Subject: Robot arm for splitting pig carcasses

Hello,

We supply slaughter lines, and our customers can no longer find people to split carcasses by hand. We want a robot arm that splits hanging pigs down the backbone while the line keeps moving. We expect to build 40 a year.

It should handle 450 carcasses an hour. The cut starts 2.25 m above the floor and ends at 0.85 m. Abattoirs complain about bone dust on the meat, so there should be none worth speaking of. The arm must carry 200 kg at 2.6 m. Its tool flange must be ISO 9409-1-125-6-M10, because our other tools fit that. A fitter should be able to change the whole splitting tool within half an hour.

The machine stands on a prepared spot 1.25 m square, and the slab there takes 2,200 kg. The hall has three-phase 400 V and air at 6 bar. The control cabinet is a separate order.

Everything is hosed down each night, so it has to stand water jets to IP65. Whatever touches the carcass must be fit for food and must not rust. Grease must not reach the meat. If power or air fails, or someone presses stop, nothing may drop or swing.

The works cost should stay under 95,000 euros without the cabinet. We are a jobbing machine and fabrication shop. There is no money for dies, and our boring head does not reach the widest seats, so don't count on close fits there.

Please tell us what you would build and where it is tight.

Regards,
Head of Engineering

The designer's answer:

**What the line asks for**

At 450 carcasses an hour each one gets 8 s. In that time the tool must enter, take hold of the spine, cut 1.4 m, let go and return, all while following the conveyor. The arm's main load case is 200 kg at full stretch: 200 × 9.81 × 2.40 m from the shoulder axis = 4.7 kN m, before the arm's own weight.

**An arm on a post**

A vertical slide beside the rail would make the cut, but it would not carry the customer's other tools, and its long guides would be hosed every night. A six-axis arm keeps its joints behind lip seals.

The knives hang about 645 mm below the wrist centre, so the wrist must rise to 2.9 m. With the base on the floor the shoulder is at 0.67 m. The straight arm then puts the wrist only 1.16 m out from the swing axis and has nothing left to follow the line. A 1,000 mm pedestal solves that. It is a 610 mm square tube with a 12.7 mm wall, between plates. I allow 35 kN m of bending, which gives a nominal stress under 10 MPa at its hatch. Filling it with concrete would add 0.584² × 0.937 × 2,400 = 770 kg and break the slab limit, so it stays hollow. The floor plate is 1,100 mm square.

**Chop, don't saw**

A saw with a 4 mm kerf through 60 mm of spine turns about 340 cm³ of every carcass into dust. Two reciprocating blades remove nothing. They are 7.5 mm thick, of hardened 420 stainless steel, bevelled on the outside only, with their flat faces riding on each other so that they cut one kerf. Each tang has a 0.75° taper that toes the blades together, and a disc spring pushes the lever hubs together with about 1,300 N.

A 2.2 kW servo drives two opposed 8 mm eccentrics through a 6.67:1 gearbox, at up to 450 strokes a minute. The rated 44 N m gives 44 / 0.008 = 5.5 kN in the rods. At the blades that is 5.5 × 107/545 = 1.1 kN between them, and each travels 16 × 545/107 = 81 mm.

That force would push a hanging carcass away. A nose therefore folds down behind the back and runs on two pairs of acetal rollers, while a guide arm presses two shoes on the spine from the belly side. An 80 mm air cylinder moves each. The tool is laser-cut, folded and welded 304, which needs no tooling. It weighs about 164 kg, leaving 36 kg of the payload at the knives.

**Holding up the shoulder**

Weight and payload together ask about 11.5 kN m of axis 2, by estimate. The reducer is rated for 7. A counterweight 0.5 m behind the axis that gave 4.3 kN m would weigh 880 kg, which the slab rules out. A gas spring pulling on ears 225 mm behind the axis gives the same 4.3 kN m for about 8 kg.

**Six drives**

| Axis | Motor, rated | Ratio | Joint, rated / peak |
|---|---|---|---|
| Swing | 40 N m | 48 × 86/24 = 172 | 4 / 10 kN m |
| Shoulder | 40 N m | 201 | 7 / 17 kN m |
| Elbow | 32 N m | 180 | 4.9 / 12 kN m |
| Roll, bend | 10 N m | 102 × 59/40 = 150 | 1.25 / 3 kN m |
| Twist | 10 N m | 41 × 59/40 × 60/40 = 91 | 0.7 / 1.6 kN m |

The elbow sees 200 × 9.81 × 1.27 = 2.5 kN m from a payload hung under the wrist and about 1.2 from wrist and hand. That leaves 1.2 for the forearm's own weight.

The reducers are bought cycloidal units with their own main bearings and seals. Making 240 a year ourselves would mean ground discs and pin rings, which the cost aim does not allow. The widest seats are milled with 0.15 mm of play on the pilots, and rings of screws carry the torque.

The three wrist motors sit at the elbow and drive through concentric shafts, bevel gears and two belts. At the wrist their 36 kg would add 36 × 9.81 × 1.25 = 0.44 kN m to the elbow and put their plugs beside the meat. The price is a coupled wrist, which the controller must compensate.

**Castings and plate**

Base, turret, lower arm, elbow, wrist and hand housings are sand-cast ductile iron. At 40 a year a pattern pays, and one casting replaces many seams that would pull the reducer seats out of line. Sand casting asks for 1.5° of draft and machined pads.

The forearm is cast A356 aluminium, because its mass hangs on two joints. Its 192/164 mm tube sees 37 MPa even at the elbow's 12 kN m peak. Spur gears are hobbed and case-hardened 16MnCr5, and long shafts are 42CrMo4 with ground seats. Most covers are laser-cut sheet. One round cover closes both ends of the lower arm and the pedestal's hatch, which saves a drawing.

**Cables through a turning joint**

Three cables, of 28, 22 and 16 mm, cross the swing axis inside an 86 mm sleeve that keeps them out of the grease. Clamped at the ends of that 250 mm sleeve they would twist by 160 / 0.25 = 640° a metre. I take them down to a clamp at the column's foot and back up to one above the sleeve. The free length is 1,250 mm, so ±160° becomes 128° a metre, and the cables are rated for 180.

The tool's line hangs in a loop at the wrist. With it fitted, roll is held to ±30° and twist to between −10° and 135°.

**Water, grease and stops**

Sheet covers sit on 2 mm rubber gaskets squeezed to 1.6 mm. The tool's beam and guide arm have drain openings. The tool flange is blind, with an O-ring that shuts in the grease of the last axis.

Every motor has a spring brake. The valves of nose and guide spring to a closed centre and trap the air in the cylinders, while a dump valve vents the supply.

**Building and servicing it**

Pedestal first, then the swing unit with base and turret, the lower arm, and the gas spring, which goes on empty and is charged on its pins. The harness follows before the swing motor blocks its upper clamp. Forearm and wrist are joined on the bench and hoisted on; the hand, the belts and the tool follow.

A mount plate stays on the flange. The complete tool hangs under it on two dowels and six M10 screws reached from below.

**Check against the brief**

- 450 an hour: planned moves take 6.7 s, of which 2.4 s is chopping. To be tested on bone. If it needs smaller bites, the 8 s allow 27 strokes of 52 mm over the 1.4 m cut.
- Cut height: met; the knives work from 2.52 m down to 0.77 m, where 2.25 and 0.85 are asked.
- Bone dust: no kerf is removed; splinters to be tested.
- 2.6 m reach: met at the wrist centre. With the shoulder at its 80° limit it reaches 200 + 1,151 × sin 80° + 1,271 = 2,604 mm. A lower arm 25 mm shorter would miss by 20 mm; the longer one costs the shoulder about 0.13 kN m.
- 200 kg there: missed by about 10 kg, by estimate. The shoulder is left with about 7.2 kN m against 7.0 rated, with the load hung under the wrist. The wrist carries it with its centre up to 1,250 / 1,962 = 0.64 m from the bend axis, a little less for the hand's own weight, and 700 / 1,962 = 0.36 m from the twist axis. The shoulder's main bearings see up to an estimated 11.1 kN m at the worst, against 11 rated. Torque and bearings both call for a larger shoulder reducer, with ratio and motor worked out to suit; it costs mass and money, and the gas spring's ears may have to move out to clear it.
- Flange: met, with six M10 on a 125 mm circle and an 80 mm pilot.
- Tool change in half an hour: to be tested.
- Floor spot: met, 1,100 mm of 1,250.
- Mass: estimated at 1,770 kg. Heavy castings could bring it to about 1,920 and a full payload to 1,956, still under 2,200; the larger reducer and the locks must fit in the 244 kg left. To be weighed. The slab must also take the 35 kN m of bending through eight M20 anchors, which you have yet to confirm.
- 400 V and 6 bar: met; the servos are 400 V types, and the cylinders give their 3,010 N at 6 bar.
- IP65: motors and boxes are rated IP65 or better; the whole machine is to be tested.
- Food contact: nose, shoes and rollers are 304 or acetal, which resist rust. The 420 of the knives, pins and circlips can stain if it is left wet, so that is to be tested, and if it rusts they need a more resistant steel. The acetal's food grade is to be certified. The arm above is painted iron, steel and aluminium, so its paint needs inspecting.
- Grease: sealed at every gear room; to be tested.
- Nothing drops: missed at nose and guide; to be tested on the arm, which is held by brakes. The shoulder's must hold about 7,200 / 201 = 36 N m; the torque of every brake is to be checked against its load first. If only the air fails, a pressure switch, not yet in the model, has to trigger the stop in time. Nose and guide rest on trapped air, which leaks in time, so both are let down before work on the blades. The nose's cylinder needs a spring-loaded rod lock; the guide's has no room for one under the knife motor, so the guide needs such a lock on a rod of its own beside it. Fed through the dump valve, both grip when air or power goes; their fit is still to be drawn, and they take some of the 36 kg.
- 95,000 euros: not costed; bought parts, castings and shop hours have to be priced before release. Bought reducers, shared motors and covers, and tooling without dies serve it.

Other weak spots:

- The swing and shoulder buffers absorb only what is left after braking, not a blow at full speed. Near their limits the controller's safety board must hold both axes, on two channels, to a speed from which the brakes alone stop them in time; the braking distance is to be measured with the arm loaded.
- The rod bearings last an estimated 6,800 h at rated torque.
- The hand's ring may see 190 MPa locally at peak. Its fatigue strength has to be worked out, and the ring thickened if it falls short.
- The foundry must watch for voids in the base, wrist and hand castings.
- Outside the restricted wrist range the tool's beam can strike the forearm, so the safety board must hold roll and twist to that range while the tool is on.

The model below still lacks the larger reducer, the pressure switch and the locks of nose and guide. All of them hold up its release, and so does the braking distance until it is measured.

design.py (build123d, millimetres) builds the pieces and their assembly, and ends with product, the parts list, where each made piece names the folder of its shop programs. Part 1 of 6:

FILE: design.py
"""Pig splitting robot: a six-axis arm for 200 kg at 2.6 m on a pedestal, with a twin-knife chopper."""

import math
from functools import cache
from itertools import zip_longest
from typing import NamedTuple

from build123d import *


X, Y, Z = Vector(1, 0, 0), Vector(0, 1, 0), Vector(0, 0, 1)


def toward(origin, way, across=None):
    """A place whose z points along way and whose x points across."""
    return Plane(origin, across or (Y if abs(Vector(way).X) > 0.9 else X), way).location


def circle_of(count, pcd, z=0, phase=0):
    return [Rot(0, 0, phase + 360 * k / count) * Pos(pcd / 2, 0, z) for k in range(count)]


def radial(d, z, angle):
    """A place on a cylinder about z that faces outward."""
    return Rot(0, 0, angle) * toward((d / 2, 0, z), X, Z)


def grid(xs, ys):
    return [Pos(x, y) for x in xs for y in ys]


def beside(point, y, way=1):
    """A place on the cross axis through a point (x, z) of the side view."""
    return toward((point[0], y, point[1]), Y * way)


def aimed(start, end, y=0):
    """A place at start (x, z) whose z points at end and whose y is the cross axis."""
    return Pos(start[0], y, start[1]) * Rot(0, math.degrees(math.atan2(end[0] - start[0], end[1] - start[1])), 0)


def along(start, end, distance):
    """The point of the side view that lies so far from start toward end."""
    return tuple(a + (b - a) * distance / math.dist(start, end) for a, b in zip(start, end))


FLIP = Rot(180, 0, 0)
SIDES = (-1, 1)

# ---- Fasteners and fits
PITCH = {3: 0.5, 4: 0.7, 5: 0.8, 6: 1, 8: 1.25, 10: 1.5, 12: 1.75, 16: 2, 20: 2.5}
CLEARANCE = {3: 3.4, 4: 4.5, 5: 5.5, 6: 6.6, 8: 9, 10: 11, 12: 13.5, 16: 17.5, 20: 22}
HEAD = {3: 5.5, 4: 7, 5: 8.5, 6: 10, 8: 13, 10: 16, 12: 18, 16: 24}  # ISO 4762
SOCKET = {3: 2.5, 4: 3, 5: 4, 6: 5, 8: 6, 10: 8, 12: 10, 16: 14}
SPOT = {6: 11, 8: 14, 10: 18, 12: 20, 16: 26, 20: 44}
RING_PRESS, PRESS, PIN_PRESS, PLAY, LEAD_IN = 0.01, 0.012, 0.04, 0.05, 0.6
DRAFT = 1.5
LEAN = math.tan(math.radians(DRAFT))
WASHER = (10.5, 20, 2)  # ISO 7089 M10, 300 HV, under the heads that bear on aluminium
WASHER_SPOT = 22
CLIP_GROOVE, CLIP_T, CLIP_SLOT, CLIP_EDGE = {16: 15.2, 20: 19}, {16: 1, 20: 1.2}, {16: 1.1, 20: 1.3}, 2  # DIN 471
GASKET_T, GASKET_GAP = 2, 1.6  # as cut, and squeezed by a fifth
PUSH_FIT, SLEEVE_PRESS, WELD_GAP, SIDE_PLAY = 0.02, 0.09, 0.2, 0.5
WIDE_PLAY = 0.1  # more play in the pilots that are too wide for the boring head
DOWEL_FLOAT = 1  # each way, in the slot that takes a plate's second dowel
DRAIN_D = 8.5
MARK_D, MARK_DEPTH = 5, 6  # a gauge with two pins enters a hole on each side of a joint to zero its encoder
GLAND_L, GLAND_WALL = 16, 4.5


class Bolts(NamedTuple):
    """A set of screws. The places lie on the tapped face, with z toward the heads."""

    d: int
    length: float
    grip: float
    places: list

    @property
    def depth(self):
        return self.length - self.grip + 2 * PITCH[self.d]

    def at(self, *frames):
        return self._replace(places=[frame * place for frame in frames for place in self.places])


class Seat(NamedTuple):
    """A machined round recess with a lead-in. Its place lies on the mouth, with z out of the metal."""

    at: Location
    d: float
    depth: float


class Dowels(NamedTuple):
    """Pins that locate one piece on another. The places lie on the joint face, with z out of the piece that they are pressed into."""

    d: int
    length: float
    proud: float
    places: list

    @property
    def sunk(self):
        return self.length - self.proud

    def at(self, frame):
        return self._replace(places=[frame * place for place in self.places])

    def tight(self):
        return [Seat(at, self.d, self.sunk + 1) for at in self.places]

    def slip(self):
        return [Seat(at * FLIP, self.d + PUSH_FIT, self.proud + 1) for at in self.places]

    def slotted(self):
        """The slip seats of a pair: a hole, and a slot whose x points at the hole."""
        hole, slot = self.slip()
        return hole, slot._replace(at=toward(slot.at.position, slot.at.z_axis.direction, hole.at.position - slot.at.position))


class Key(NamedTuple):
    """A square-ended parallel key, the depths of its ways in shaft and hub, and how many sit round the shaft."""

    width: float
    height: float
    length: float
    sunk: float
    room: float
    copies: int

    @property
    def way(self):
        return self.width, self.room, self.copies


# By the shaft's diameter, DIN 6885-1. In the tubes the ways are only as deep as those of DIN 6885-3, and the keys are ground down to suit.
KEY = {15: Key(5, 5, 14, 3, 2.3, 2), 20: Key(6, 6, 14, 3.5, 2.8, 2), 30: Key(8, 6.2, 16, 3.1, 3.3, 1), 50: Key(14, 7.6, 16, 4, 3.8, 1)}


class Reducer(NamedTuple):
    """A two-stage cycloidal unit with its own angular bearings and lip seal. The carrier's face lies on z = 0."""

    d: float
    pilot: float
    carrier: float
    flange: tuple
    length: float
    bore: float
    ratio: int
    case_bolts: Bolts
    carrier_bolts: Bolts
    mark_angle: float = 180
    port_angles: tuple = ()

    def mark(self, d=None, z=None):
        """The zeroing hole in the case's rim, or its mate at a diameter and height of the piece on the carrier."""
        return radial(d or self.d, self.flange[0] + 12 if z is None else z, self.mark_angle)

    @property
    def ports(self):
        return PORTS._replace(places=[radial(self.d, sum(self.flange) / 2, angle) for angle in self.port_angles])

    def case_seat(self, at):
        return Seat(at * Pos(0, 0, self.flange[1]) * FLIP, self.pilot + WIDE_PLAY, self.length - self.flange[1] + 1)

    def carrier_seat(self, at):
        return Seat(at * Pos(0, 0, CARRIER_SUNK), self.carrier + WIDE_PLAY, CARRIER_SUNK)


class Motor(NamedTuple):
    """An AC servo with brake and encoder. The flange lies on z = 0 and the shaft points down."""

    square: float
    pilot: float
    length: float
    shaft: tuple
    key: tuple
    bolts: Bolts
    one_plug: bool = False

    def seat(self, at):
        return Seat(at, self.pilot, 6)


class Gear(NamedTuple):
    """A spur gear with its teeth from z = 0 to width and its hub (diameter, length) above them."""

    module: float
    teeth: int
    width: float
    bore: float
    keyway: tuple
    hub: tuple = None


class Sheet(NamedTuple):
    """Flat panels in a row along x, with a bend of the given angle between each two."""

    thick: float
    radius: float
    panels: list
    angles: list


# ---- Axes
PEDESTAL_H = 1000
SHOULDER_X, SHOULDER_Z = 200, 670
ARM_L, ELBOW_OFFSET, FOREARM_L, FLANGE_L = 1151, 230, 1250, 225
POSE = {"swing": -94, "shoulder": 19, "elbow": 27, "roll": 0, "bend": 98, "twist": 100}
LIMITS = {"swing": (-160, 160), "shoulder": (-60, 80), "elbow": (-75, 90), "roll": (-210, 210), "bend": (-125, 125), "twist": (-210, 210)}

FLOOR = Location()
BASE = Pos(0, 0, PEDESTAL_H)
TURRET = BASE * Rot(0, 0, POSE["swing"])
ARM_ON_TURRET = Pos(SHOULDER_X, 0, SHOULDER_Z) * Rot(0, POSE["shoulder"], 0)
ARM = TURRET * ARM_ON_TURRET
ELBOW = ARM * Pos(0, 0, ARM_L) * Rot(0, -POSE["elbow"], 0)
WRIST = ELBOW * Pos(FOREARM_L, 0, ELBOW_OFFSET)
HAND = WRIST * Rot(0, POSE["bend"] - 90, 0)
TOOL = HAND * Pos(0, 0, -FLANGE_L) * Rot(0, 0, POSE["twist"])

CARRIER_SUNK = 4
PORTS = Bolts(10, 8, 0, grid((-112, 112), (0,)))  # each gear room has two: grease goes in at one, and air and old grease leave at the other
MAIN_MOTOR = Motor(180, 114.3, 265, (35, 79), (10, 3.3, 1), Bolts(12, 35, 18, circle_of(4, 200, phase=45)))
ELBOW_MOTOR = MAIN_MOTOR._replace(length=230)
WRIST_MOTOR = Motor(130, 110, 290, (24, 80), (8, 3.3, 1), Bolts(8, 25, 12, circle_of(4, 145, phase=45)))
KNIFE_MOTOR = WRIST_MOTOR._replace(length=220, shaft=(24, 50), one_plug=True)


def from_below(count, pcd, z=0, phase=0):
    return [place * FLIP for place in circle_of(count, pcd, z, phase)]


SWING_UNIT = Reducer(440, 370, 320, (60, 96), 114, 138, 48, Bolts(12, 55, 36, from_below(16, 410, 96, 11.25)), Bolts(16, 50, 26, from_below(12, 260)))
SHOULDER_UNIT = Reducer(360, 284, 270, (8, 138), 152, 58, 201, Bolts(12, 140, 120, from_below(16, 322, 138, 11.25)), Bolts(16, 50, 28, from_below(12, 216)), 225, (0,))
ELBOW_UNIT = Reducer(325, 260, 244, (8, 104), 118, 58, 180, Bolts(12, 110, 90, from_below(16, 294, 104, 11.25)), Bolts(16, 45, 22, [at for k, at in enumerate(from_below(16, 200)) if k % 4 != 2]), port_angles=(90,))
ROLL_UNIT = Reducer(280, 224, 200, (44, 74), 90, 68, 102, Bolts(10, 50, 30, from_below(12, 254, 74, 15)), Bolts(10, 35, 18, from_below(12, 176, 0, -120)[:9]), 0, (90, 270))
BEND_UNIT = Reducer(232, 180, 150, (7, 33), 71, 32, 102, Bolts(8, 30, 16, from_below(12, 208, 33, 15)), Bolts(12, 30, 11, from_below(6, 120)), 270, (150, 330))
TWIST_UNIT = Reducer(168, 128, 112, (7, 30), 60, 17, 41, Bolts(8, 30, 14, from_below(10, 149, 30)), Bolts(8, 20, 6.5, from_below(12, 98, 0, 15)), 270, (198,))
LID_WINDOWS, LID_WINDOW_D = circle_of(6, 176), 44  # grease passes the lid of reducer 3
LID_SCREWS = Bolts(8, 0, 0, circle_of(6, 110))  # the heads on the lid of reducer 5

# ---- Pedestal
COLUMN_W, COLUMN_WALL, COLUMN_R = 609.6, 12.7, 45
DECK_T, FLOOR_W, ANCHOR_D = 31.75, 1100, 24
ANCHORS = [place for place in grid((-480, 0, 480), (-480, 0, 480)) if place.position.length]  # for M20 anchors
GUSSET_T, GUSSET_AT = 15.88, 175
GUSSET = [(0, 0), (64, 0), (64, 25), (12, 165), (0, 165)]
COLUMN_L = PEDESTAL_H - 2 * DECK_T
# The harness drops in a loop through the top plate, and twists on its way back up the column
LOOP_WAY, COLLAR_D, COLLAR_WALL, COLLAR_H = Pos(-105, 0), 355.6, 9.53, 25  # a ring of 14 inch pipe keeps the top plate's wash water out
COLUMN_AT = Pos(0, 0, DECK_T)
# In the rear wall: a hatch, whose cover lies in a recess, and a drain. The floor plate's hole is grouted flush
COLUMN_HATCH, COLUMN_DRAIN = (Seat(toward((-COLUMN_W / 2, 0, z), -X, Y), d, COLUMN_WALL) for z, d in ((270, 272), (0, 24)))
HATCH_RECESS = Seat(COLUMN_HATCH.at, 324.8, 4)
HATCH_FACE = HATCH_RECESS.at * Pos(0, 0, -HATCH_RECESS.depth)

# ---- Base
BASE_W, BASE_CORNER, FOOT_H, FOOT_FROM, BASE_FLANGE_T = 750, 100, 6, 115, 32
BASE_OUTLINE = [(x * a, y * b) for x, y in ((1, 1), (-1, 1), (-1, -1), (1, -1)) for a, b in ((BASE_W / 2, BASE_W / 2 - BASE_CORNER), (BASE_W / 2 - BASE_CORNER, BASE_W / 2))[:: x * y]]
BASE_BOLTS = Bolts(20, 90, BASE_FLANGE_T - 2, grid((-340, 340), (-240, 240)) + grid((-240, 240), (-340, 340)))
BASE_DRUM = [(0, FOOT_H), (738, FOOT_H), (732, 121), (722, 125), (709, 365), (0, 365)]
BASE_PAD_D, BASE_PAD_Z = 350, 230
BASE_CUP = [(0, BASE_PAD_Z), (BASE_PAD_D, BASE_PAD_Z), (BASE_PAD_D + 16, 220), (675, 220, 10), (683, 370), (0, 370)]
BASE_ROOM = [(0, -10), (706, -10), (688, 198, 14), (0, 198)]
BASE_DRAINS = circle_of(4, 560, 220, 45)
BASE_DATUM = (373.5, 100, 290)  # a milled edge to line the robot up by: its x, and y from and to
FORK_POCKET, FORK_LIP = (162, 316, 44, 102), 172
BOX_X, BOX_W, BOX_H = -452, 264, 262
BOX_FACE = toward((BOX_X, 0, 140), -X, Y)
BOX_WINDOW, PLATE_SIZE, PLATE_T = (200, 176), (248, 224), 4.76
PLATE_BOLTS = Bolts(6, 16, PLATE_T + GASKET_GAP, [place for place in grid((-113, 0, 113), (-101, 0, 101)) if place.position.length])
PLATE_AT = BOX_FACE * Pos(0, 0, GASKET_GAP)
SOCKETS, SOCKET_D, SOCKET_BACK = [Pos(72, y, PLATE_T) for y in (2, 60)], 40, 26  # 8 clear of the cast window
SOCKET_BOLTS = Bolts(4, 8, 3, grid((-19, 19), (-19, 19)))
POWER_SOCKET, POWER_FLANGE, POWER_WINDOW = Pos(-32, 44, PLATE_T), (140, 43), (112, 35)  # heavy-duty connector, size 24 B
POWER_BOLTS = SOCKET_BOLTS._replace(grip=3.5, places=grid((-65, 65), (-16, 16)))
BOARD_SIZE, BOARD_T, BOARD_PLUG, STANDOFF_L = (130, 64), 1.6, (30, -24, 8), 10
BOARD_BOLTS = Bolts(3, 6, BOARD_T, grid((-60, 60), (-27, 27)))
CELL_HOLDER = grid((-28,), (-12, 12))
BATTERY_FACE = Pos(-36, -50, PLATE_T)  # on the outside, so that the plate stays shut for a change of cells
BOARD_AT = BATTERY_FACE * Pos(0, 0, STANDOFF_L)
BATTERY_ROOM, BATTERY_DEPTH, BATTERY_WALL, BATTERY_RIM = (134, 68), 34, 4, (162, 84)
BATTERY_BOLTS = Bolts(4, 10, BATTERY_WALL + GASKET_GAP, grid((-76, 76), (-24, 24)))
BATTERY_WAY = Seat(Pos(50, -10), 10, PLATE_T)  # for the lead, through board and plate
EARTH_SPOT = Seat(toward((-215, -40, BASE_ROOM[-1][1]), -Z, -X), 50, 1)  # bare metal under the deck
EARTH_LUG_T, EARTH_WASHER = 2, (6.4, 11, 0.7)
EARTH_BOLT = Bolts(6, 12, EARTH_LUG_T + EARTH_WASHER[2], [EARTH_SPOT.at * Pos(0, 0, -EARTH_SPOT.depth)])
STANDOFFS = Bolts(3, 4, 0, BOARD_BOLTS.places).at(BATTERY_FACE)
STOP_X, STOP_Z, STOP_LUG = -402, 288, (64, 52, 312)  # the heads of the stop block's screws pass over lug and buffers
BUFFER_D, BUFFER_L = 40, 30
SWING_BUFFERS = Bolts(8, 12, 0, [toward((STOP_X, s * (STOP_LUG[1] / 2 - LEAN * (STOP_Z - BOX_H)), STOP_Z), (0, s, LEAN)) for s in SIDES])
SWING_AT = Pos(0, 0, BASE_PAD_Z - CARRIER_SUNK)
SLEEVE_D, SLEEVE_BORE, SLEEVE_Z, SLEEVE_L = 100, 86, 198, 250
SLEEVE_COLLAR, SLEEVE_MOUTH_R = 146, 4  # the collar lies under the carrier of reducer 1; the mouths are rounded for the cables
SLEEVE_SEATS = [Seat(SWING_AT, SLEEVE_COLLAR + 2, 7), Seat(SWING_AT * Pos(0, 0, -7), SLEEVE_D, 22)]
BASE_MARK = radial(710, 350, 0)
TYPE_PAD_AT, TYPE_PAD = Rot(0, 0, -135) * Pos(355, 0, 120), (20, 56, 116)
BASE_HOLES = Bolts(6, 4, 0, [radial(722, 132, angle) for angle in (-90, 0)])

# ---- Turret
TABLE_D, TABLE_UNDER, TABLE_TOP, RIM_Z = 780, 404, 435, 370
RIM_BOSSES, RIM_BOSS_D = 36, 40
SWING_MOTOR_ANGLE = 160  # motor 1 stands beside the gas spring
TABLE_FLAT = Rot(0, 0, -90) * Pos(386, 0, TABLE_UNDER)  # where the gate is milled off
TABLE_LOBE = [(150, 60), (402, 60, 20), (402, 316, 20), (150, 316)]
SKIRT_Z = SWING_AT.position.Z + SWING_UNIT.flange[1]
TURRET_SKIRT = [(362, SKIRT_Z), (448, SKIRT_Z), (453, TABLE_UNDER - 8), (470, TABLE_UNDER), (340, TABLE_UNDER), (357, TABLE_UNDER - 8)]
TURRET_RIM = [(694, RIM_Z), (722, RIM_Z), (724, TABLE_UNDER), (688, TABLE_UNDER)]
BLOCK_X, BLOCK_Z = (366, 426), 268
STOP_BLOCK = [(-83, 0), (-83, -34), (-42, -34, 8.5), (-42, BLOCK_Z - RIM_Z, 8), (42, BLOCK_Z - RIM_Z, 8), (42, -34, 8.5), (83, -34), (83, 0)]
BLOCK_AT = Pos(sum(BLOCK_X) / 2, 0, RIM_Z)
BLOCK_BOLTS = Bolts(16, 60, 34, [place * FLIP for place in grid((0,), (-63, 63))])
BLOCK_DOWEL = Dowels(20, 40, 20, [Pos(-6, 0)])  # takes the blow in shear
TURRET_MARK = radial(2 * BLOCK_X[1] + 4, TABLE_UNDER - 12, 0)
PAD_HOLES = Bolts(10, 12, 0, [toward((BLOCK_X[1] + 2, y, TABLE_UNDER + 1), X) for y in (-34, 34)])
SWING_PINION, CENTRE_GEAR = Gear(3, 24, 30, 35, MAIN_MOTOR.key, (56, 38)), Gear(3, 86, 24, 106, None)
CENTRE_GEAR_AT, CENTRE_SPIGOT = Pos(0, 0, 364), 136
CENTRE_BOLTS = Bolts(6, 30, 20, circle_of(8, 121, CARRIER_SUNK))
SWING_MOTOR_AT = Rot(0, 0, SWING_MOTOR_ANGLE) * Pos(SWING_PINION.module * (SWING_PINION.teeth + CENTRE_GEAR.teeth) / 2, 0, TABLE_TOP + 5) * Rot(0, 0, 180 - SWING_MOTOR_ANGLE)
MOTOR_PAD = 184
SLEEVE_SEAL = Seat(Pos(0, 0, SWING_MOTOR_AT.position.Z), 120, 12)
SHOULDER_Y = -66
SHOULDER_AT = beside((SHOULDER_X, SHOULDER_Z), SHOULDER_Y)
MOTOR_BACK = 53
SHOULDER_MOTOR_AT = SHOULDER_AT * Pos(0, 0, SHOULDER_UNIT.flange[1] + MOTOR_BACK) * Rot(0, 0, -90)
CHEEK_R, HOOD_WALL, CHEEK_Y = 190, 16, (84, 118)
HOOD_SIDE = [(CHEEK_Y[0], TABLE_TOP), (304, TABLE_TOP), (216, 790, 60), (216, 870), (CHEEK_Y[0], 870)]
HOOD_RIB = [(200, TABLE_TOP), (376, TABLE_TOP), (305, 585), (200, 585)]
SHOULDER_PORTS = PORTS.at(beside((SHOULDER_X, SHOULDER_Z), CHEEK_Y[1]) * Rot(0, 0, 90))
SWING_PORTS = PORTS._replace(places=[Pos(x, y, TABLE_TOP) for x, y in ((-45, 150), (-45, -150))])
TABLE_DRAINS = [Pos(x, y, TABLE_TOP) for x, y in ((-200, 200), (-230, -190), (0, -300), (290, -90))]
EYE_BOSSES = Bolts(12, 18, 0, [toward((SHOULDER_X + CHEEK_R + 6, 200, z), X) for z in (545, 645)])
CHEEK_PAD_AT, CHEEK_PAD = toward((SHOULDER_X + CHEEK_R, 150, 484), X, Y), (100, 76, 2)
# The gas spring pulls behind the hub, 105 beside the middle of reducer 2, so that it tilts the main bearings with 2100 N m at most
SPRING_Y, SPRING_ANCHOR, SPRING_EAR = -95, (-430, SHOULDER_Z), (-225, 14)
PIN_D, SPRING_EYE_W, FORK_GAP, FORK_T, FORK_R = 25, 22, 26, 15, 36
FORK_W = FORK_GAP + 2 * FORK_T
SPRING_POST, POST_T = [(-362, TABLE_TOP), (-150, TABLE_TOP), (-412, 602, 10), (-394, 660, 30), (-394, 706, 34), (-466, 706, 34), (-478, 590, 60)], 18
PIN_FLANGE, PIN_SPOT = (56, 6), 58
PIN_BOLTS = Bolts(6, 16, PIN_FLANGE[1], circle_of(3, 42))
POST_SEAT = Seat(beside(SPRING_ANCHOR, SPRING_Y - FORK_W / 2, -1), PIN_D, FORK_W + 6)
CRADLE, CRADLE_AT, CRADLE_Z = (46, 56, 46), (160, -236), 24
SHOULDER_BUFFERS = SWING_BUFFERS._replace(places=[toward((CRADLE_AT[0] + s * (CRADLE[0] / 2 - LEAN * CRADLE_Z), CRADLE_AT[1], TABLE_TOP + CRADLE_Z), (s, 0, LEAN)) for s in SIDES])

# ---- Lower arm: rows of height, rear, front, outer side, inner side
ARM_ROWS = [(20, -150, 160, -262, -112), (200, -125, 150, -264, -106), (380, -100, 140, -268, -98), (560, -95, 140, -300, -102), (740, -110, 145, -348, -142), (920, -135, 155, -406, -184), (1100, -150, 162, -442, -202)]
ARM_WALL, ARM_CORNER = 13, 28
ELBOW_Y, HUB_OUT, HEAD_OUT, HUB_MOUTH = -184, -272, -458, 272
ELBOW_MOTOR_Y = -224  # the motor of axis 3 lies in the arm's head
ELBOW_MOTOR_AT = toward((0, ELBOW_MOTOR_Y, ARM_L), -Y, -Z)
HUB_AT, HEAD_AT = beside((0, 0), SHOULDER_Y), beside((0, ARM_L), ELBOW_Y)
HUB = [(0, HUB_OUT), (326, HUB_OUT), (336, -266), (336, -106), (356, -96), (356, SHOULDER_Y + CARRIER_SUNK), (0, SHOULDER_Y + CARRIER_SUNK)]
ARM_HEAD = [(0, HEAD_OUT), (326, HEAD_OUT), (360, HEAD_OUT + 8, 12), (360, -194, 10), (274, -187), (266, ELBOW_Y + CARRIER_SUNK), (0, ELBOW_Y + CARRIER_SUNK)]
HUB_ROOM = [(0, HUB_OUT - 10), (HUB_MOUTH - 6, HUB_OUT - 10), (HUB_MOUTH - 6, -240), (304, -232, 8), (304, -96, 10), (0, -96)]
HEAD_ROOM = [(0, HEAD_OUT - 10), (HUB_MOUTH + 4, HEAD_OUT - 10), (HUB_MOUTH + 4, -438), (334, -428, 8), (334, -210, 8), (260, -210), (250, ELBOW_MOTOR_Y), (0, ELBOW_MOTOR_Y)]
HUB_RELIEF = [(0, -8), (140, -8), (160, 10), (0, 10)]
FIXTURE_HOLES = [end * at for end in (HUB_AT, HEAD_AT) for at in circle_of(4, 96)]  # they hold the casting for milling; plugs close the hub's, and motor 3 the head's
HUB_PORTS = PORTS._replace(places=[at * Pos(0, 0, HUB_ROOM[-1][1] - SHOULDER_Y) * FLIP for at in FIXTURE_HOLES[:4]])
ARM_LUG = [(-226, -12), (226, -12), (226, 24), (120, 42), (-120, 42), (-226, 24)]
ARM_LUG_Y, REAR_LUG_Y = (-256, -124), (-256, -196)  # the rear lug leaves room for the gas spring
ARM_EAR = [(-120, -44), (-120, 110), *((SPRING_EAR[0] - FORK_R, z, FORK_R) for z in (40, -19))]
EAR_SEAT = POST_SEAT._replace(at=beside(SPRING_EAR, SPRING_Y + FORK_W / 2) * Rot(0, 0, 180))
SPRING_TIP = tuple((ARM_ON_TURRET * EAR_SEAT.at).position)[::2]
COVER_T, HEAD_COVER_D, HUB_COVER_AT = 3.04, 324, beside((0, 0), HUB_OUT, -1)
HEAD_COVER_AT, HEAD_COVER_BOLTS = beside((0, ARM_L), HEAD_OUT, -1), Bolts(6, 12, COVER_T + GASKET_GAP, circle_of(12, 300))
ROUND_COVER_AT, ROUND_COVER_D = toward((152, -254, 752), X, Y), 128
ROUND_COVER_BOLTS = Bolts(6, 12, COVER_T + GASKET_GAP, circle_of(3, 106, phase=62))
ROUND_WINDOW, LONG_WINDOW = 82, (72, 120, 16)
FRONT_PAD_AT, FRONT_PAD = toward((154, -186, 258), (1, 0, 0.055), Y), (130, 256)
LONG_COVER_AT, LONG_COVER = FRONT_PAD_AT * Pos(0, -46), (126, 158)
LONG_COVER_BOLTS = Bolts(6, 12, COVER_T + GASKET_GAP, grid((-50, 50), (-56, 56)))
BRACKET_AT = FRONT_PAD_AT * Pos(-6, 124) * Rot(0, 0, -90)
BRACKET = Sheet(COVER_T, 4, [[(0, -52, 8), (76, -52), (76, 52), (0, 52, 8)], [(0, -52), (22, -52, 6), (22, 52, 6), (0, 52)]], [90])
BRACKET_BOLTS = Bolts(6, 12, COVER_T, grid((14, 52), (-36, 36)))
NAME_PAD_AT, NAME_PAD = toward((163, -290, 890), (1, 0, -0.055), Y), (112, 76)
CLAMP_BOSSES = [toward((0, -90, z), Y) for z in (380, 630)]
HUMP_ROWS, HUMP_X, HUMP_WALL = [(490, -104), (550, -93), (668, -93), (730, -143)], (-76, 118), 16  # height and inner side of the hump under the upper clamp
ELBOW_LEADS = (14, 7)
PLUG_D = (38, 24)
CABLE_WAYS = [Seat(toward((0, y, z), Y), d + 2, 12) for d, y, z in zip(PLUG_D, (-106, -107), (258, 214))]  # the plugs pass through them
GROMMET_LAND = 3
ARM_HOLE = Bolts(8, 12, 0, [toward((143, -192, 675), X)])
CLAMP_BOSS, CLAMP_BOLTS, CONDUIT_D = (124, 70), Bolts(8, 80, 68, grid((-38, 38), (0,))), 48
ARM_MARKS = [HUB_AT * SHOULDER_UNIT.mark(HUB[-2][0], -12), HEAD_AT * ELBOW_UNIT.mark(ARM_HEAD[2][0], -24)]

ELBOW_AT = beside((0, 0), ELBOW_Y)
DRUM_BACK = -46
ELBOW_PORTS = PORTS._replace(places=[Pos(-100, -50)]).at(beside((0, 0), DRUM_BACK))  # the vent; the grease goes in at the reducer's case
# The web rises on a ramp from the drum's back, and carries the gear box by its closed front and the whole length of the neck.
ELBOW_WEB, ELBOW_WEB_T = [(40, -130), (110, -110), (372, 96), (372, 172), (206, 172), (206, 54, 36), (40, 54)], 74
WEB_RAMP = [(0, DRUM_BACK), (150, DRUM_BACK), (310, 10), (0, 10)]
ELBOW_DRUM = [(0, -80), (330, -80), (336, DRUM_BACK, 6), (0, DRUM_BACK)]
GEAR_BOX_X, GEAR_BOX_W, GEAR_ROOM_W, GEAR_ROOM_X = (170, 262), 272, 236, 238
NECK_X, NECK_D, NECK_PILOT = 395, 250, 180
ROLL_AXIS = toward((0, 0, ELBOW_OFFSET), X, Y)
NECK = [(0, 255), (240, 255), (198, 320, 40), (198, 362, 6), (NECK_D, 368), (NECK_D, NECK_X), (0, NECK_X)]
NECK_ROOM = [(0, 264), (196, 264, 10), (172, 320), (172, NECK_X + 10), (0, NECK_X + 10)]
FOREARM_AT = ROLL_AXIS * Pos(0, 0, NECK_X)
NECK_SEAT = Seat(FOREARM_AT, NECK_PILOT, 6)
ROLL_SHAFT_SEATS = [Seat(ROLL_AXIS * Pos(0, 0, GEAR_ROOM_X + sunk) * FLIP, d, depth) for sunk, d, depth in ((0, 72, 12), (12, 65, 9), (21, 56, 6))]
MOTOR_PLATE_T = 18
MOTOR_PLATE_AT = ROLL_AXIS * Pos(0, 0, GEAR_BOX_X[0]) * FLIP
MOTOR_PLATE_BOLTS = Bolts(8, 25, 9, grid((-127, 127), (0,)) + grid((0,), (-127, 127)) + [Pos(-117, 115), Pos(-127, 70)])
DOWELS = Dowels(8, 20, 8, [])
MOTOR_PLATE_DOWELS = DOWELS._replace(places=[Pos(127, -38), Pos(-127, 35)])
GEAR_BOX_PORTS = PORTS._replace(places=[toward((204, 62, ELBOW_OFFSET + s * GEAR_BOX_W / 2), Z * s) * Pos(0, 0, 0.5) for s in (1, -1)])
WRIST_PINIONS = {axis: Gear(2, 40, 18, 24, WRIST_MOTOR.key, (40, hub)) for axis, hub in (("roll", 53), ("bend", 33), ("twist", 11))}
SHAFT_D = {"roll": 50, "bend": 30, "twist": 15}
SHAFT_GEARS = {axis: Gear(2, 59, 16, d, KEY[d].way) for axis, d in SHAFT_D.items()}
MOTOR_ANGLE, MOTOR_OUT, SHAFT_COLLAR = {"roll": -45, "bend": 135, "twist": 45}, 99, 10
WRIST_MOTORS = {axis: Rot(0, 0, -angle) * Pos(MOTOR_OUT, 0, MOTOR_PLATE_T) * Rot(0, 0, angle - 90 * (angle > 0)) for axis, angle in MOTOR_ANGLE.items()}
GEAR_X = {axis: GEAR_BOX_X[0] - MOTOR_PLATE_T + SHAFT_COLLAR + gear.hub[1] + 1 for axis, gear in WRIST_PINIONS.items()}
CROSS_X, CARTRIDGE_OUT = -205, 104
ROLL_AT = toward((CROSS_X - CARTRIDGE_OUT, 0, 0), -X, Y)
TUBE_L = FOREARM_L + CROSS_X - CARTRIDGE_OUT - ROLL_UNIT.flange[1] - NECK_X
FOREARM_FLANGE_T = 22
FOREARM_BOLTS = Bolts(10, 40, FOREARM_FLANGE_T + WASHER[2], circle_of(12, 228, phase=15))
FOREARM_SPIGOT = NECK_PILOT - PLAY - WIDE_PLAY
FOREARM = [(0, -5), (FOREARM_SPIGOT, -5, -LEAD_IN), (FOREARM_SPIGOT, 0), (NECK_D, 0, -1), (NECK_D, FOREARM_FLANGE_T), (206, FOREARM_FLANGE_T), (206, 30), (192, 60, 80), (192, 340, 80), (280, 415), (280, TUBE_L, -1), (0, TUBE_L)]
FOREARM_ROOM = [(0, -20), (164, -20), (164, 345, 80), (216, 420, 40), (216, TUBE_L + 20), (0, TUBE_L + 20)]
ROLL_ON_FOREARM = Pos(0, 0, TUBE_L + ROLL_UNIT.flange[1]) * FLIP
HARNESS_BOLTS = Bolts(6, 16, 6, grid((0,), (-78, 78)))
ELBOW_BOX_BOLTS = HARNESS_BOLTS._replace(length=20, places=grid((0,), (-92, 92)))
LINE_PLATE_AT, LINE_PLATE = beside((216, 210), GEAR_BOX_W / 2), [(-22, -103, 6), (22, -103, 6), (22, 103, 6), (-4, 103, 6), (-4, 143, 6), (-66, 143, 6), (-66, 90, 20), (-22, 30, 20)]
TURRET_BOX_AT, ELBOW_BOX_AT = Pos(-110, 250, TABLE_TOP), LINE_PLATE_AT * Pos(0, 0, PLATE_T)
TURRET_BOX, ELBOW_BOX, TOOL_LINE_D, WRIST_LEADS = (80, 136, 76), (104, 136, 76), 22, (11, 7)
HOLDER, HOLDER_BOLTS = (56, 30), Bolts(6, 55, 44, grid((-20, 20), (0,)))
ELBOW_HOLDER = Pos(-35, 126)
HARNESS = {"line": (TOOL_LINE_D, -24), "power": (28, 3), "signal": (16, 27)}  # the cables that cross axis 1: diameter, and place along their clamps
# Each gland: its place on the box, and its cable's diameter.
TURRET_GLANDS = {
    **{name: (Pos(x, y, TURRET_BOX[2]), d) for name, x, y, d in (("power", 15, -43, HARNESS["power"][0]), ("signal", -21, -47, HARNESS["signal"][0]), ("conduit", -4, 33, CONDUIT_D))},
    **{("elbow", k): (Pos(x, -10, TURRET_BOX[2]), ELBOW_LEADS[k]) for k, x in enumerate((22, -8))},
    **{("swing", k): (toward((-TURRET_BOX[0] / 2, y, 45), -X), ELBOW_LEADS[k]) for k, y in enumerate((-10, 25))},
    **{("shoulder", k): (toward((x, TURRET_BOX[1] / 2, 45), Y), ELBOW_LEADS[k]) for k, x in enumerate((18, -15))},
}
ELBOW_GLANDS = {
    "conduit": (toward((22, ELBOW_BOX[1] / 2, 41), Y), CONDUIT_D),
    "line in": (toward((ELBOW_HOLDER.position.X, ELBOW_BOX[1] / 2, HOLDER_BOLTS.grip / 2), Y), TOOL_LINE_D),
    "line out": (toward((ELBOW_BOX[0] / 2, -30, 30), X), TOOL_LINE_D),
    **{(axis, k): (toward((-ELBOW_BOX[0] / 2, y + 28 * k, z), -X), d) for axis, y, z in (("roll", 20, 56), ("bend", -46, 24), ("twist", -46, 56)) for k, d in enumerate(WRIST_LEADS)},
}
FOREARM_HOLDER = toward((108, 0, 130), X, Y)
# A stay on the cheek's rear leg holds the tool line over the sleeve and clear of reducer 2; its points are (y, z)
STAY_T, STAY_AT = 7.94, toward((SHOULDER_X - CHEEK_R, 0, 0), X, Y)
STAY = [(96, 498, 20), (-52, 498, 8), (-52, 462, 8), (150, 462, 40), (150, 680, 40), (44, 790, 8), (-29, 790, 8), (-29, 750, 8), (12, 750, 20), (96, 665, 20)]
STAY_BOLTS = Bolts(8, 20, STAY_T, [at * FLIP for at in grid((108,), (606, 654))])
STAY_HOLDER = Pos(2, 770, -STAY_T) * FLIP
# Two like clamps hold the harness at the ends of its twist: one on a bar at the column's foot, one on the stay's lower arm.
# They are in line at the middle of the swing, where the cables hang untwisted
CLAMP_HALF, CABLE_SQUEEZE, LOOP_BEND, CLAMP_BAR_H = (104, 30, 17.5), 1, 4, 50  # the loop's bends have a radius of so many diameters
# The halves slide on two pillars, which take the screws' preload off the plastic.
PILLARS, PILLAR_FLATS, PILLAR_HOLE, PILLAR_L = Bolts(6, 10, 0, grid((-43, 43), (0,))), 10, 12, 2 * CLAMP_HALF[2]
PILLAR_WASHER = (6.4, 18, 1.6)  # ISO 7093
PILLAR_BOLTS = Bolts(6, 12, PILLAR_WASHER[2], [Pos(0, 0, PILLAR_L)])
FOOT_CLAMP, STAY_CLAMP = (Pos(0, z, -STAY_T) * FLIP for z in (200, 480))

# ---- Wrist
BIG_BEVEL, SMALL_BEVEL = (2.5, 34, 14, SHAFT_D["bend"], 35, 56), (2, 22, 9, SHAFT_D["twist"], 16, 30)  # module, teeth, face, bore, front and back from the apex
TUBES = {"roll": (50.8, 7.94, 36.5), "bend": (31.75, 5.5, 20.75)}  # outside and wall as drawn, and the finished bore
CROSS_FROM, KEY_FROM_END, SHAFT_EDGE = {"bend": 35, "twist": 12}, {"roll": 9, "bend": 9, "twist": 11}, 1
SHAFT_X = {"roll": (GEAR_X["roll"] - 1, 895), **{axis: (rear, FOREARM_L + CROSS_X - CROSS_FROM[axis]) for axis, rear in (("bend", GEAR_X["bend"] - 1), ("twist", GEAR_BOX_X[0] - 9))}}
SHAFT_L = {axis: front - rear for axis, (rear, front) in SHAFT_X.items()}
SHAFT_KEYS = {axis: (GEAR_X[axis] + 8 - SHAFT_X[axis][0], SHAFT_L[axis] - KEY_FROM_END[axis]) for axis in SHAFT_X}
BEND_TUBE, JOURNAL_OUT, JOURNAL_IN, SHRINK_FIT = (34.925, 2.6), 69, 30, 0.05
GROUND_EDGE = 0.3  # the wheel breaks the ends of the shafts that are too long for the lathe
GROUND_L, NEEDLE, WIDE_NEEDLE = 80, (15, 21, 14), (30, 37, 16)  # HK1514-RS, HK3016-2RS
NEEDLE_SEATS = {"roll": Seat(FLIP, *WIDE_NEEDLE[1:]), "bend": Seat(FLIP, *NEEDLE[1:])}  # each tube carries the next shaft inside it
# Rings (bore, outside, width) that shut each gear and pulley in along its shaft. The first two are faced at assembly to set the bevels' backlash.
THRUST_WASHER, BEVEL_SPACER = (15.3, 38, 4.9), (30.3, 40, 4)
GEAR_WASHER, PULLEY_WASHER = (30.4, 58, 2.5), (15.3, 42, 1.21)
ROLL_SPACER, PULLEY_SPACER, DROP_SPACER = (50.3, 58, 6), (30.3, 40, 6), (15.2, 21, 12.6)
BEVEL_SHIM, END_SHIM = (15.1, 21, 1), (15.1, 21, 1.8)  # DIN 988
CARTRIDGE_D, CARTRIDGE_L, CARTRIDGE_FLANGE = 94, 44, (120, 5)
CARTRIDGES = [ROLL_AT, beside((CROSS_X, 0), -CARTRIDGE_OUT, -1)]
CARTRIDGE_BOLTS = Bolts(5, 12, CARTRIDGE_FLANGE[1], circle_of(4, 108))
CARTRIDGE_SEATS = [Seat(at, CARTRIDGE_D, 72) for at in CARTRIDGES]
CHEEK_IN, CHEEK_FLOOR, CHEEK_OUT, CHEEK_WALL = -91, -107, -150, 16
CARTRIDGE_SPOT = Seat(beside((CROSS_X, 0), CHEEK_FLOOR, -1), CARTRIDGE_FLANGE[0] + 2, -CARTRIDGE_OUT - CHEEK_FLOOR)
WRIST_CHEEK = [(CROSS_X, 0, 88), (0, 0, 132)]
WRIST_ROOT = [(0, -313), (224, -313), (224, -290), (140, -286, 8), (130, -143, 62), (0, -143)]
WRIST_ROOM = [(0, -330), (86, -330), (86, -160, 40), (0, -160)]
BEND_AT = beside((0, 0), CHEEK_IN - CARRIER_SUNK)
WRIST_COVER_T, WRIST_COVER_AT = 16, beside((0, 0), CHEEK_OUT, -1)
WRIST_COVER_BOLTS = Bolts(6, 20, 9, [Pos(x, 0) * Rot(0, 0, a) * Pos(r - 10, 0) for (x, _, r), angles in zip(WRIST_CHEEK, ((115, 180, 245), (-100, -50, 0, 50, 100))) for a in angles])
COVER_SEATS = [Seat(Pos(x, 0) * FLIP, 32, 9) for x in (CROSS_X, 0)]
WRIST_COVER_DOWELS = DOWELS._replace(places=[Pos(x, 0) * Rot(0, 0, angle) * Pos(r - 9, 0) for (x, _, r), angle in zip(WRIST_CHEEK, (148, -25))])
WRIST_PORTS = PORTS._replace(places=[toward((-220, 0, s * 68), Z * s) for s in (1, -1)])
WRIST_MARKS = [ROLL_AT * ROLL_UNIT.mark(WRIST_ROOT[1][0], -8), BEND_AT * BEND_UNIT.mark(2 * WRIST_CHEEK[1][2], -12)]
PULLEY_TEETH, BELT_PITCH, BELT_W, PULLEY_W = 48, 5, 15, 18  # 5GT
PULLEY_R, BELT_BACK = PULLEY_TEETH * BELT_PITCH / (2 * math.pi) - 0.57, 1.7
PULLEY_Y = {"bend": -110.5, "twist": -130}
B6002, B6006, B6205, B6910 = (15, 32, 9), (30, 55, 13), (25, 52, 15), (50, 72, 12)
# Each belt is tightened by a ball bearing on an eccentric post, drawn backed off; half a turn brings it in by twice the throw.
IDLER_X, IDLER_THROW, IDLER_FOOT, IDLER_KEY = -95, 5, 30, Seat(Pos(7, 0), 4, 8)
IDLER_Z = PULLEY_R + BELT_BACK + B6205[1] / 2 - IDLER_THROW
IDLER_SPOTS = {axis: Seat(toward((IDLER_X, CHEEK_FLOOR, s * IDLER_Z), -Y, Z * s), 44, 1) for axis, s in zip(PULLEY_Y, (1, -1))}
IDLER_RISE = {axis: CHEEK_FLOOR + 1 - y + (PULLEY_W - BELT_W) / 2 for axis, y in PULLEY_Y.items()}
IDLER_STEPS = {axis: [(IDLER_FOOT, rise), (B6205[0] + PRESS, B6205[2])] for axis, rise in IDLER_RISE.items()}

IDLER_POSTS = {axis: seat.at * Pos(IDLER_THROW, 0, -seat.depth) for axis, seat in IDLER_SPOTS.items()}
IDLER_BOLTS = {axis: Bolts(6, length, length - 8, [Pos(-IDLER_THROW, 0)]) for axis, length in zip(PULLEY_Y, (20, 40))}
IDLER_PORT, IDLER_PORT_D, IDLER_PORT_PITCH, IDLER_PLUG_L = Pos(IDLER_X, -IDLER_Z, WRIST_COVER_T), 32, 1.5, 10  # the outer belt is set with the cover on
CROSS_L = {"bend": -PULLEY_Y["bend"] + PULLEY_W - CROSS_FROM["bend"], "twist": 9 - CHEEK_OUT - CROSS_FROM["twist"]}
CROSS_KEYS = {axis: (KEY_FROM_END[axis], PULLEY_W / 2 - PULLEY_Y[axis] - CROSS_FROM[axis]) for axis in CROSS_L}

# ---- Hand: the housing that swings on axis 5
DROP_PINION, TWIST_GEAR = Gear(2, 40, 15, 15, KEY[15].way), Gear(2, 60, 15, 20, KEY[20].way)
DROP_Y = DROP_PINION.module * (DROP_PINION.teeth + TWIST_GEAR.teeth) / 2
HAND_TOP, HAND_UNDER, TWIST_PLATE_T, TWIST_GEAR_Z = -119, -160, 20, -132
HAND_OUTLINE = [(-90, -88, 14), (90, -88, 14), (90, 158, 14), (-90, 158, 14)]
RING_Y, RING_D = (-62, -38), 228
RING_FOOT = [(-86, HAND_TOP - 5), (86, HAND_TOP - 5), (104, -40), (-104, -40)]
# Seen from the front: a haunch behind the ring's foot, and a rail at each side that ties the ring to the gear case.
RING_HAUNCH = [(-40, HAND_TOP - 5), (-40, -93), (-22, -93), (6, -110, 30), (62, -110), (62, HAND_TOP - 5)]
RING_RAIL, RING_RAIL_X = [(-40, HAND_TOP - 5), (-40, -70), (-30, -70), (30, -100, 60), (84, -100, 20), (120, HAND_TOP - 5)], (61, 85)
CASE_Y, HAND_FLAT = (60, 150), 156
GEAR_CASE = [(-62, HAND_TOP - 5), (62, HAND_TOP - 5), (62, 64, 44), (-62, 64, 44)]
CASE_RIB = [(0, 34), (40, 34, 6), (54, CASE_Y[0]), (56, CASE_Y[1]), (0, CASE_Y[1])]
CASE_ROOM = [(-42, -31, 8), (42, -31, 8), (42, 44, 26), (-42, 44, 26)]
CASE_COVER = [(-60, HAND_TOP + 6, 8), (60, HAND_TOP + 6, 8), (60, 62, 42), (-60, 62, 42)]
CASE_COVER_AT = Pos(0, CASE_Y[1] + GASKET_GAP + PLATE_T, 0) * Plane.XZ.location
CASE_COVER_BOLTS = Bolts(5, 12, PLATE_T + GASKET_GAP, [place * Pos(0, 0, PLATE_T + GASKET_GAP) * FLIP for place in grid((-52, 52), (-100, -42, 16)) + grid((-22, 22), (53,))])
SPUR_ROOM, SPUR_ROOM_Z = [(0, 0, 67), (0, DROP_Y, 47)], -126
SHAFT_BOSS = [(0, -23.5), (46, -23.5), (58, CASE_Y[0] + 2), (0, CASE_Y[0] + 2)]
BOSS_SEAL = Seat(beside((0, 0), SHAFT_BOSS[0][1], -1), 40, 1.9)  # its O-ring lies on the lid of reducer 5 and shuts the shaft's way to the belts
HAND_PORTS = PORTS._replace(places=[Pos(0, 110, GEAR_CASE[2][1]), *(toward((GEAR_CASE[0][0], DROP_Y, z), -X) for z in (-16, -70))])
AXIS_SEATS = [Seat(beside((0, 0), y), d, depth) for y, d, depth in ((69, 32, 9), (60, 26, 8))]
DROP_SEATS = [Seat(Pos(0, DROP_Y, z) * FLIP, d, depth) for z, d, depth in ((-52, 52, 15), (-37, 48, 7))]
AXIS_SHAFT_L = DROP_Y - CROSS_FROM["twist"] - CHEEK_OUT + 9
AXIS_KEYS = (KEY_FROM_END["twist"], DROP_Y - CROSS_FROM["twist"] - PULLEY_Y["twist"] + PULLEY_W / 2)
DROP_SHAFT = [(15 + PRESS, 18), (25 + PRESS, 22), (30, 4), (22, 76), (15 + PRESS, 37)]
DROP_KEYS = (KEY_FROM_END["twist"], DROP_PINION.width / 2 - TWIST_GEAR_Z - CROSS_FROM["twist"])
TWIST_PLATE_AT = Pos(0, 0, HAND_UNDER)
TWIST_PLATE_BOLTS = Bolts(10, 25, 8 + WASHER[2], [place * FLIP for place in grid((-76, 76), (-72, 62, 142))])
TWIST_PLATE_DOWELS = DOWELS._replace(places=[Pos(-76, 102) * FLIP, Pos(78, -42) * FLIP])
TWIST_DRAIN = PORTS._replace(places=[Pos(-32, 106, -TWIST_PLATE_T) * FLIP])
TWIST_AT = Pos(0, 0, -TWIST_PLATE_T - TWIST_UNIT.flange[1])
DROP_FOOT = Seat(Pos(0, DROP_Y), 32, 9)
FLANGE_D, FLANGE_T, FLANGE_PILOT, FLANGE_PCD = 160, 19, 80, 125  # ISO 9409-1-125-6-M10
FLANGE_DOWEL, FLANGE_DOWEL_D = Rot(0, 0, 30) * Pos(FLANGE_PCD / 2, 0), 10
# The flange is blind, and an O-ring under the carrier shuts in the grease of axis 6
PILOT_SEAT, FLANGE_SEAL = Seat(FLIP, FLANGE_PILOT, 8), Seat(Pos(0, 0, FLANGE_T - CARRIER_SUNK), BOSS_SEAL.d, 2.4)

# ---- Tool: points are (x, z) from the middle of the flange
WALL_T, SIDE_T, KNIFE_T, LINK_T, LEVER_T, THICK_T, ROD_T = 4.76, 6.35, 7.5, 12.7, 19.05, 19.05, 25.4
ADAPTER_T, FRAME_X, FRAME_Y, WING_Y = 20, (-130, 150), 100, 176
FRAME_IN = FRAME_Y - SIDE_T
TOOL_BOLTS = Bolts(10, 50, ADAPTER_T + LINK_T, from_below(6, FLANGE_PCD))
# The mount plate stays on the robot. The whole chopper hangs under it on screws that a driver reaches from below, beside the motor
MOUNT_PLATE, FRAME_TOP_Z, FRAME_WINDOW = (200, 184, 8), -TOOL_BOLTS.grip - LINK_T, 146
FRAME_BOLTS = Bolts(10, 25, LINK_T, [place * Pos(0, 0, -TOOL_BOLTS.grip) * FLIP for place in grid((-80, 14, 54), (-82, 82))])
FRAME_DOWELS = DOWELS._replace(places=[Pos(x, 0, -TOOL_BOLTS.grip) for x in (-88, 88)])
AXLE_D, BUSH_D, BUSH_L, BUSH_FLANGE, BUSH_LIP = 25, 28, 11.5, 35, 1.5  # ISO 3547
SHORT_BUSH_L = 7.5  # in the beam, where the nose's cylinder passes between them
END_PLAY, HUB_D, PIVOT_D = 0.2, 40, 16
STUB_L = LINK_T + BUSH_LIP + 2 * END_PLAY
KNIFE_PIVOT, GUIDE_PIVOT, NOSE_PIVOT, ROCKER_PIVOT = (-17, -316), (-338, -324), (785, -50), (1168, -112)
WING_ANGLE, WING_X, WING_R = 32, -136, 10
WING_L = (WING_Y - FRAME_Y - (2 * WING_R + SIDE_T) * (1 - math.cos(math.radians(WING_ANGLE)))) / math.sin(math.radians(WING_ANGLE))
FRAME_SIDE = [(WING_X, -382), (WING_X, -260), (FRAME_X[0], -260), (FRAME_X[0], -22), (FRAME_X[1], -22), (FRAME_X[1], -212), (100, -212, 8), (100, -270, 8), (168, -276, 30), (200, -390, 8)]
WING = [(0, -382), (WING_L, -386), (WING_L, -288), (0, -260)]
WING_EAR = [(0, -386), (102, -362, 30), (102, -288, 30), (0, -288)]
WEB_Z, WEB_X, WEB_WINDOW = -304, -290, (-194, 0, 112)  # a web ties both wings to the rear wall
BEAM_H, BEAM_W, TUBE_R, BEAM_Z, BEAM_KINK, BEAM_RISE, BEAM_L = 152.4, 101.6, 12, -90, 374, 5, 446
BEAM_X = FRAME_X[1] + 2 * THICK_T
BEAM_ROOT_AT, BEAM_AT = Pos(BEAM_X, 0, BEAM_Z), Pos(BEAM_KINK, 0, BEAM_Z) * Rot(0, -BEAM_RISE, 0)
BEAM_SLOT, BEAM_DRAIN = (108, 48, 8), Seat(Pos(24, 0, -BEAM_H / 2) * FLIP, 20, WALL_T)  # for the nose's cranks, and to flush the beam
HAND_HOLE_AT, HAND_HOLE = Pos(50, 0, BEAM_H / 2), (76, 64, 16)  # a key reaches the gearbox's screws through it
FRONT_WALL_AT = toward((FRAME_X[1], 0, 0), X, Y)
FRONT_WALL = [(-FRAME_Y, -214, 6), (FRAME_Y, -214, 6), (FRAME_Y, -8, 6), (-FRAME_Y, -8, 6)]
BEAM_FLANGE = [(-92, -204, 6), (92, -204, 6), (92, -6, 6), (-92, -6, 6)]
BEAM_BOLTS = Bolts(12, 35, THICK_T, [place * Pos(0, 0, THICK_T) for place in grid((-73, 73), (-48, -92, -136, -180))])
HOSE_WAY = (0, -58, 26)
REAR_WAYS, REAR_WAY_D = [(62, -225), (-62, -225)], 34  # for the nose's hoses, and for the leads of its switches
CRANK_AXIS, ECCENTRIC_E, ECCENTRIC_Y, ECCENTRIC_D, ROD_PIN = (90, -125), 8, 46, 40, (90, -304)
GEARBOX_W, GEARBOX_H, GEARBOX_FLANGE_T, KNIFE_RATIO = 90, 110, 16, 20 / 3
CRANK_SHAFT_D, CRANK_KEYWAY, ECCENTRIC_L, CROWN_WHEEL = 20, (6, 2.8, 1), 21.5, (50, 50)
ECCENTRIC_WASHER = (8.4, 40, 2)
ECCENTRIC_BOLTS = Bolts(8, 16, ECCENTRIC_WASHER[2] + END_PLAY, [beside((0, 0), s * (ECCENTRIC_Y + ECCENTRIC_L - END_PLAY), s) for s in SIDES])
CRANK_AT = Pos(CRANK_AXIS[0], 0, CRANK_AXIS[1])
KNIFE_MOTOR_AT = toward((-80, 0, 0), -X, Z)  # on the gearbox; the motor reaches out through the rear wall
MOTOR_WINDOW = KNIFE_MOTOR.square + 6
# Two dowels take the chop's push and twist in shear; the screws only hold the gearbox to the wall
GEARBOX_BOLTS = Bolts(10, 35, THICK_T, grid((-30, 30), (CRANK_AXIS[1] - 22, CRANK_AXIS[1] + 38)))
GEARBOX_DOWELS = Dowels(12, 32, 16, grid((0,), (CRANK_AXIS[1] - 42, CRANK_AXIS[1] + 42)))
ROD_L = math.hypot(ECCENTRIC_E, CRANK_AXIS[1] - ROD_PIN[1])
# The big end's ring is pressed into an M7 seat, between a shoulder and a circlip to DIN 472. Both rings are tight, so the bearing has C4 clearance.
B6208, M7_PRESS, ROD_SHOULDER, ROD_CLIP_T = (ECCENTRIC_D, 80, 18), 0.015, (73, 2), 2.5
ROD_Y, ROD_SEAT = ECCENTRIC_Y + ECCENTRIC_L - B6208[2] - ROD_SHOULDER[1], Seat(Pos(0, 0, ROD_T), B6208[1] - M7_PRESS, ROD_T - ROD_SHOULDER[1])
ROD_GROOVE = (Pos(0, 0, ROD_SHOULDER[1] + B6208[2]), 83.5, 2.65)
ROD_OUTLINE, ROD_WINDOW = [(0, 0, 49), (0, ROD_L, 24)], [(0, 80, 20), (0, 136, 13)]
# Hub and rod pin are welded right through the lever, in bevels from both faces, and the toes are ground; the hub is then bored parallel to the pin
LEVER_HUB_D, ROD_PIN_D, WELD_BEVEL = 50, 40, 8
LEVER_HUB_END, LEVER_HUB_TAPER = 36, (36, 56)  # its outer end, and the cone to it, from and to
LEVER_HOLES = [(KNIFE_PIVOT, LEVER_HUB_D + WELD_GAP), (ROD_PIN, ROD_PIN_D + WELD_GAP)]
# The ground flat faces ride on each other like those of shears. Each tang is milled to a taper that runs out at the lever's nose,
# so the screws toe the blades in and bend them against each other. They are drawn straight, before the screws close that taper
TOE_IN, LEVER_NOSE = 0.75, 282
SEAT_X, SEAT_DEPTH = 200, 1.2  # the lever's front is milled on both faces after welding, square to its hub
SEAT_Y, SEAT_T = KNIFE_T, LEVER_T - 2 * SEAT_DEPTH
LEVER_Y = SEAT_Y - SEAT_DEPTH
LEVER = [(-53, -350, 32), (160, -380, 20), (LEVER_NOSE, -350, 8), (LEVER_NOSE, -252, 8), (220, -246, 8), (214, -300, 14), (90, -272, 40), (-53, -282, 32)]
KNIFE_EDGE = [(300, -334), (469, -414), (528, -420), (749, -254)]
KNIFE = [(226, -334), *KNIFE_EDGE, (712, -226, 30), (508, -227), (298, -242), (226, -254)]
# Height over the flat face at the edge, and angle: the broad bevel, and a chopping edge that lies in the flat face, so that both blades cut one kerf.
KNIFE_BEVELS = [(2, 9), (0, 35)]
KNIFE_EYE = (463, -260, 16)
KNIFE_BOLTS = Bolts(8, 25, SEAT_T + 1.6, grid((239, 271), (-280, -306)))
KNIFE_PINS, KNIFE_PIN = grid((255,), (-264, -322)), (10, 24)
# On the near side a disc spring presses both hubs together and against the axle's head, which sits in the far side
DISC_SPRING, DISC_FREE, DISC_FITTED = (25.4, 50, 1.25), 2.85, 2.05  # DIN 2093, series C
HUB_SHIM, SUPPORT_RING = (25.1, BUSH_FLANGE, 0.5), (25.1, BUSH_FLANGE, 2)  # DIN 988; a thinner shim makes the blades press harder
HUB_Y, THRUST_Y = HUB_SHIM[2] / 2 + BUSH_LIP, FRAME_IN - DISC_FITTED - SUPPORT_RING[2]
LEVER_HUB_L = THRUST_Y - BUSH_LIP - HUB_Y
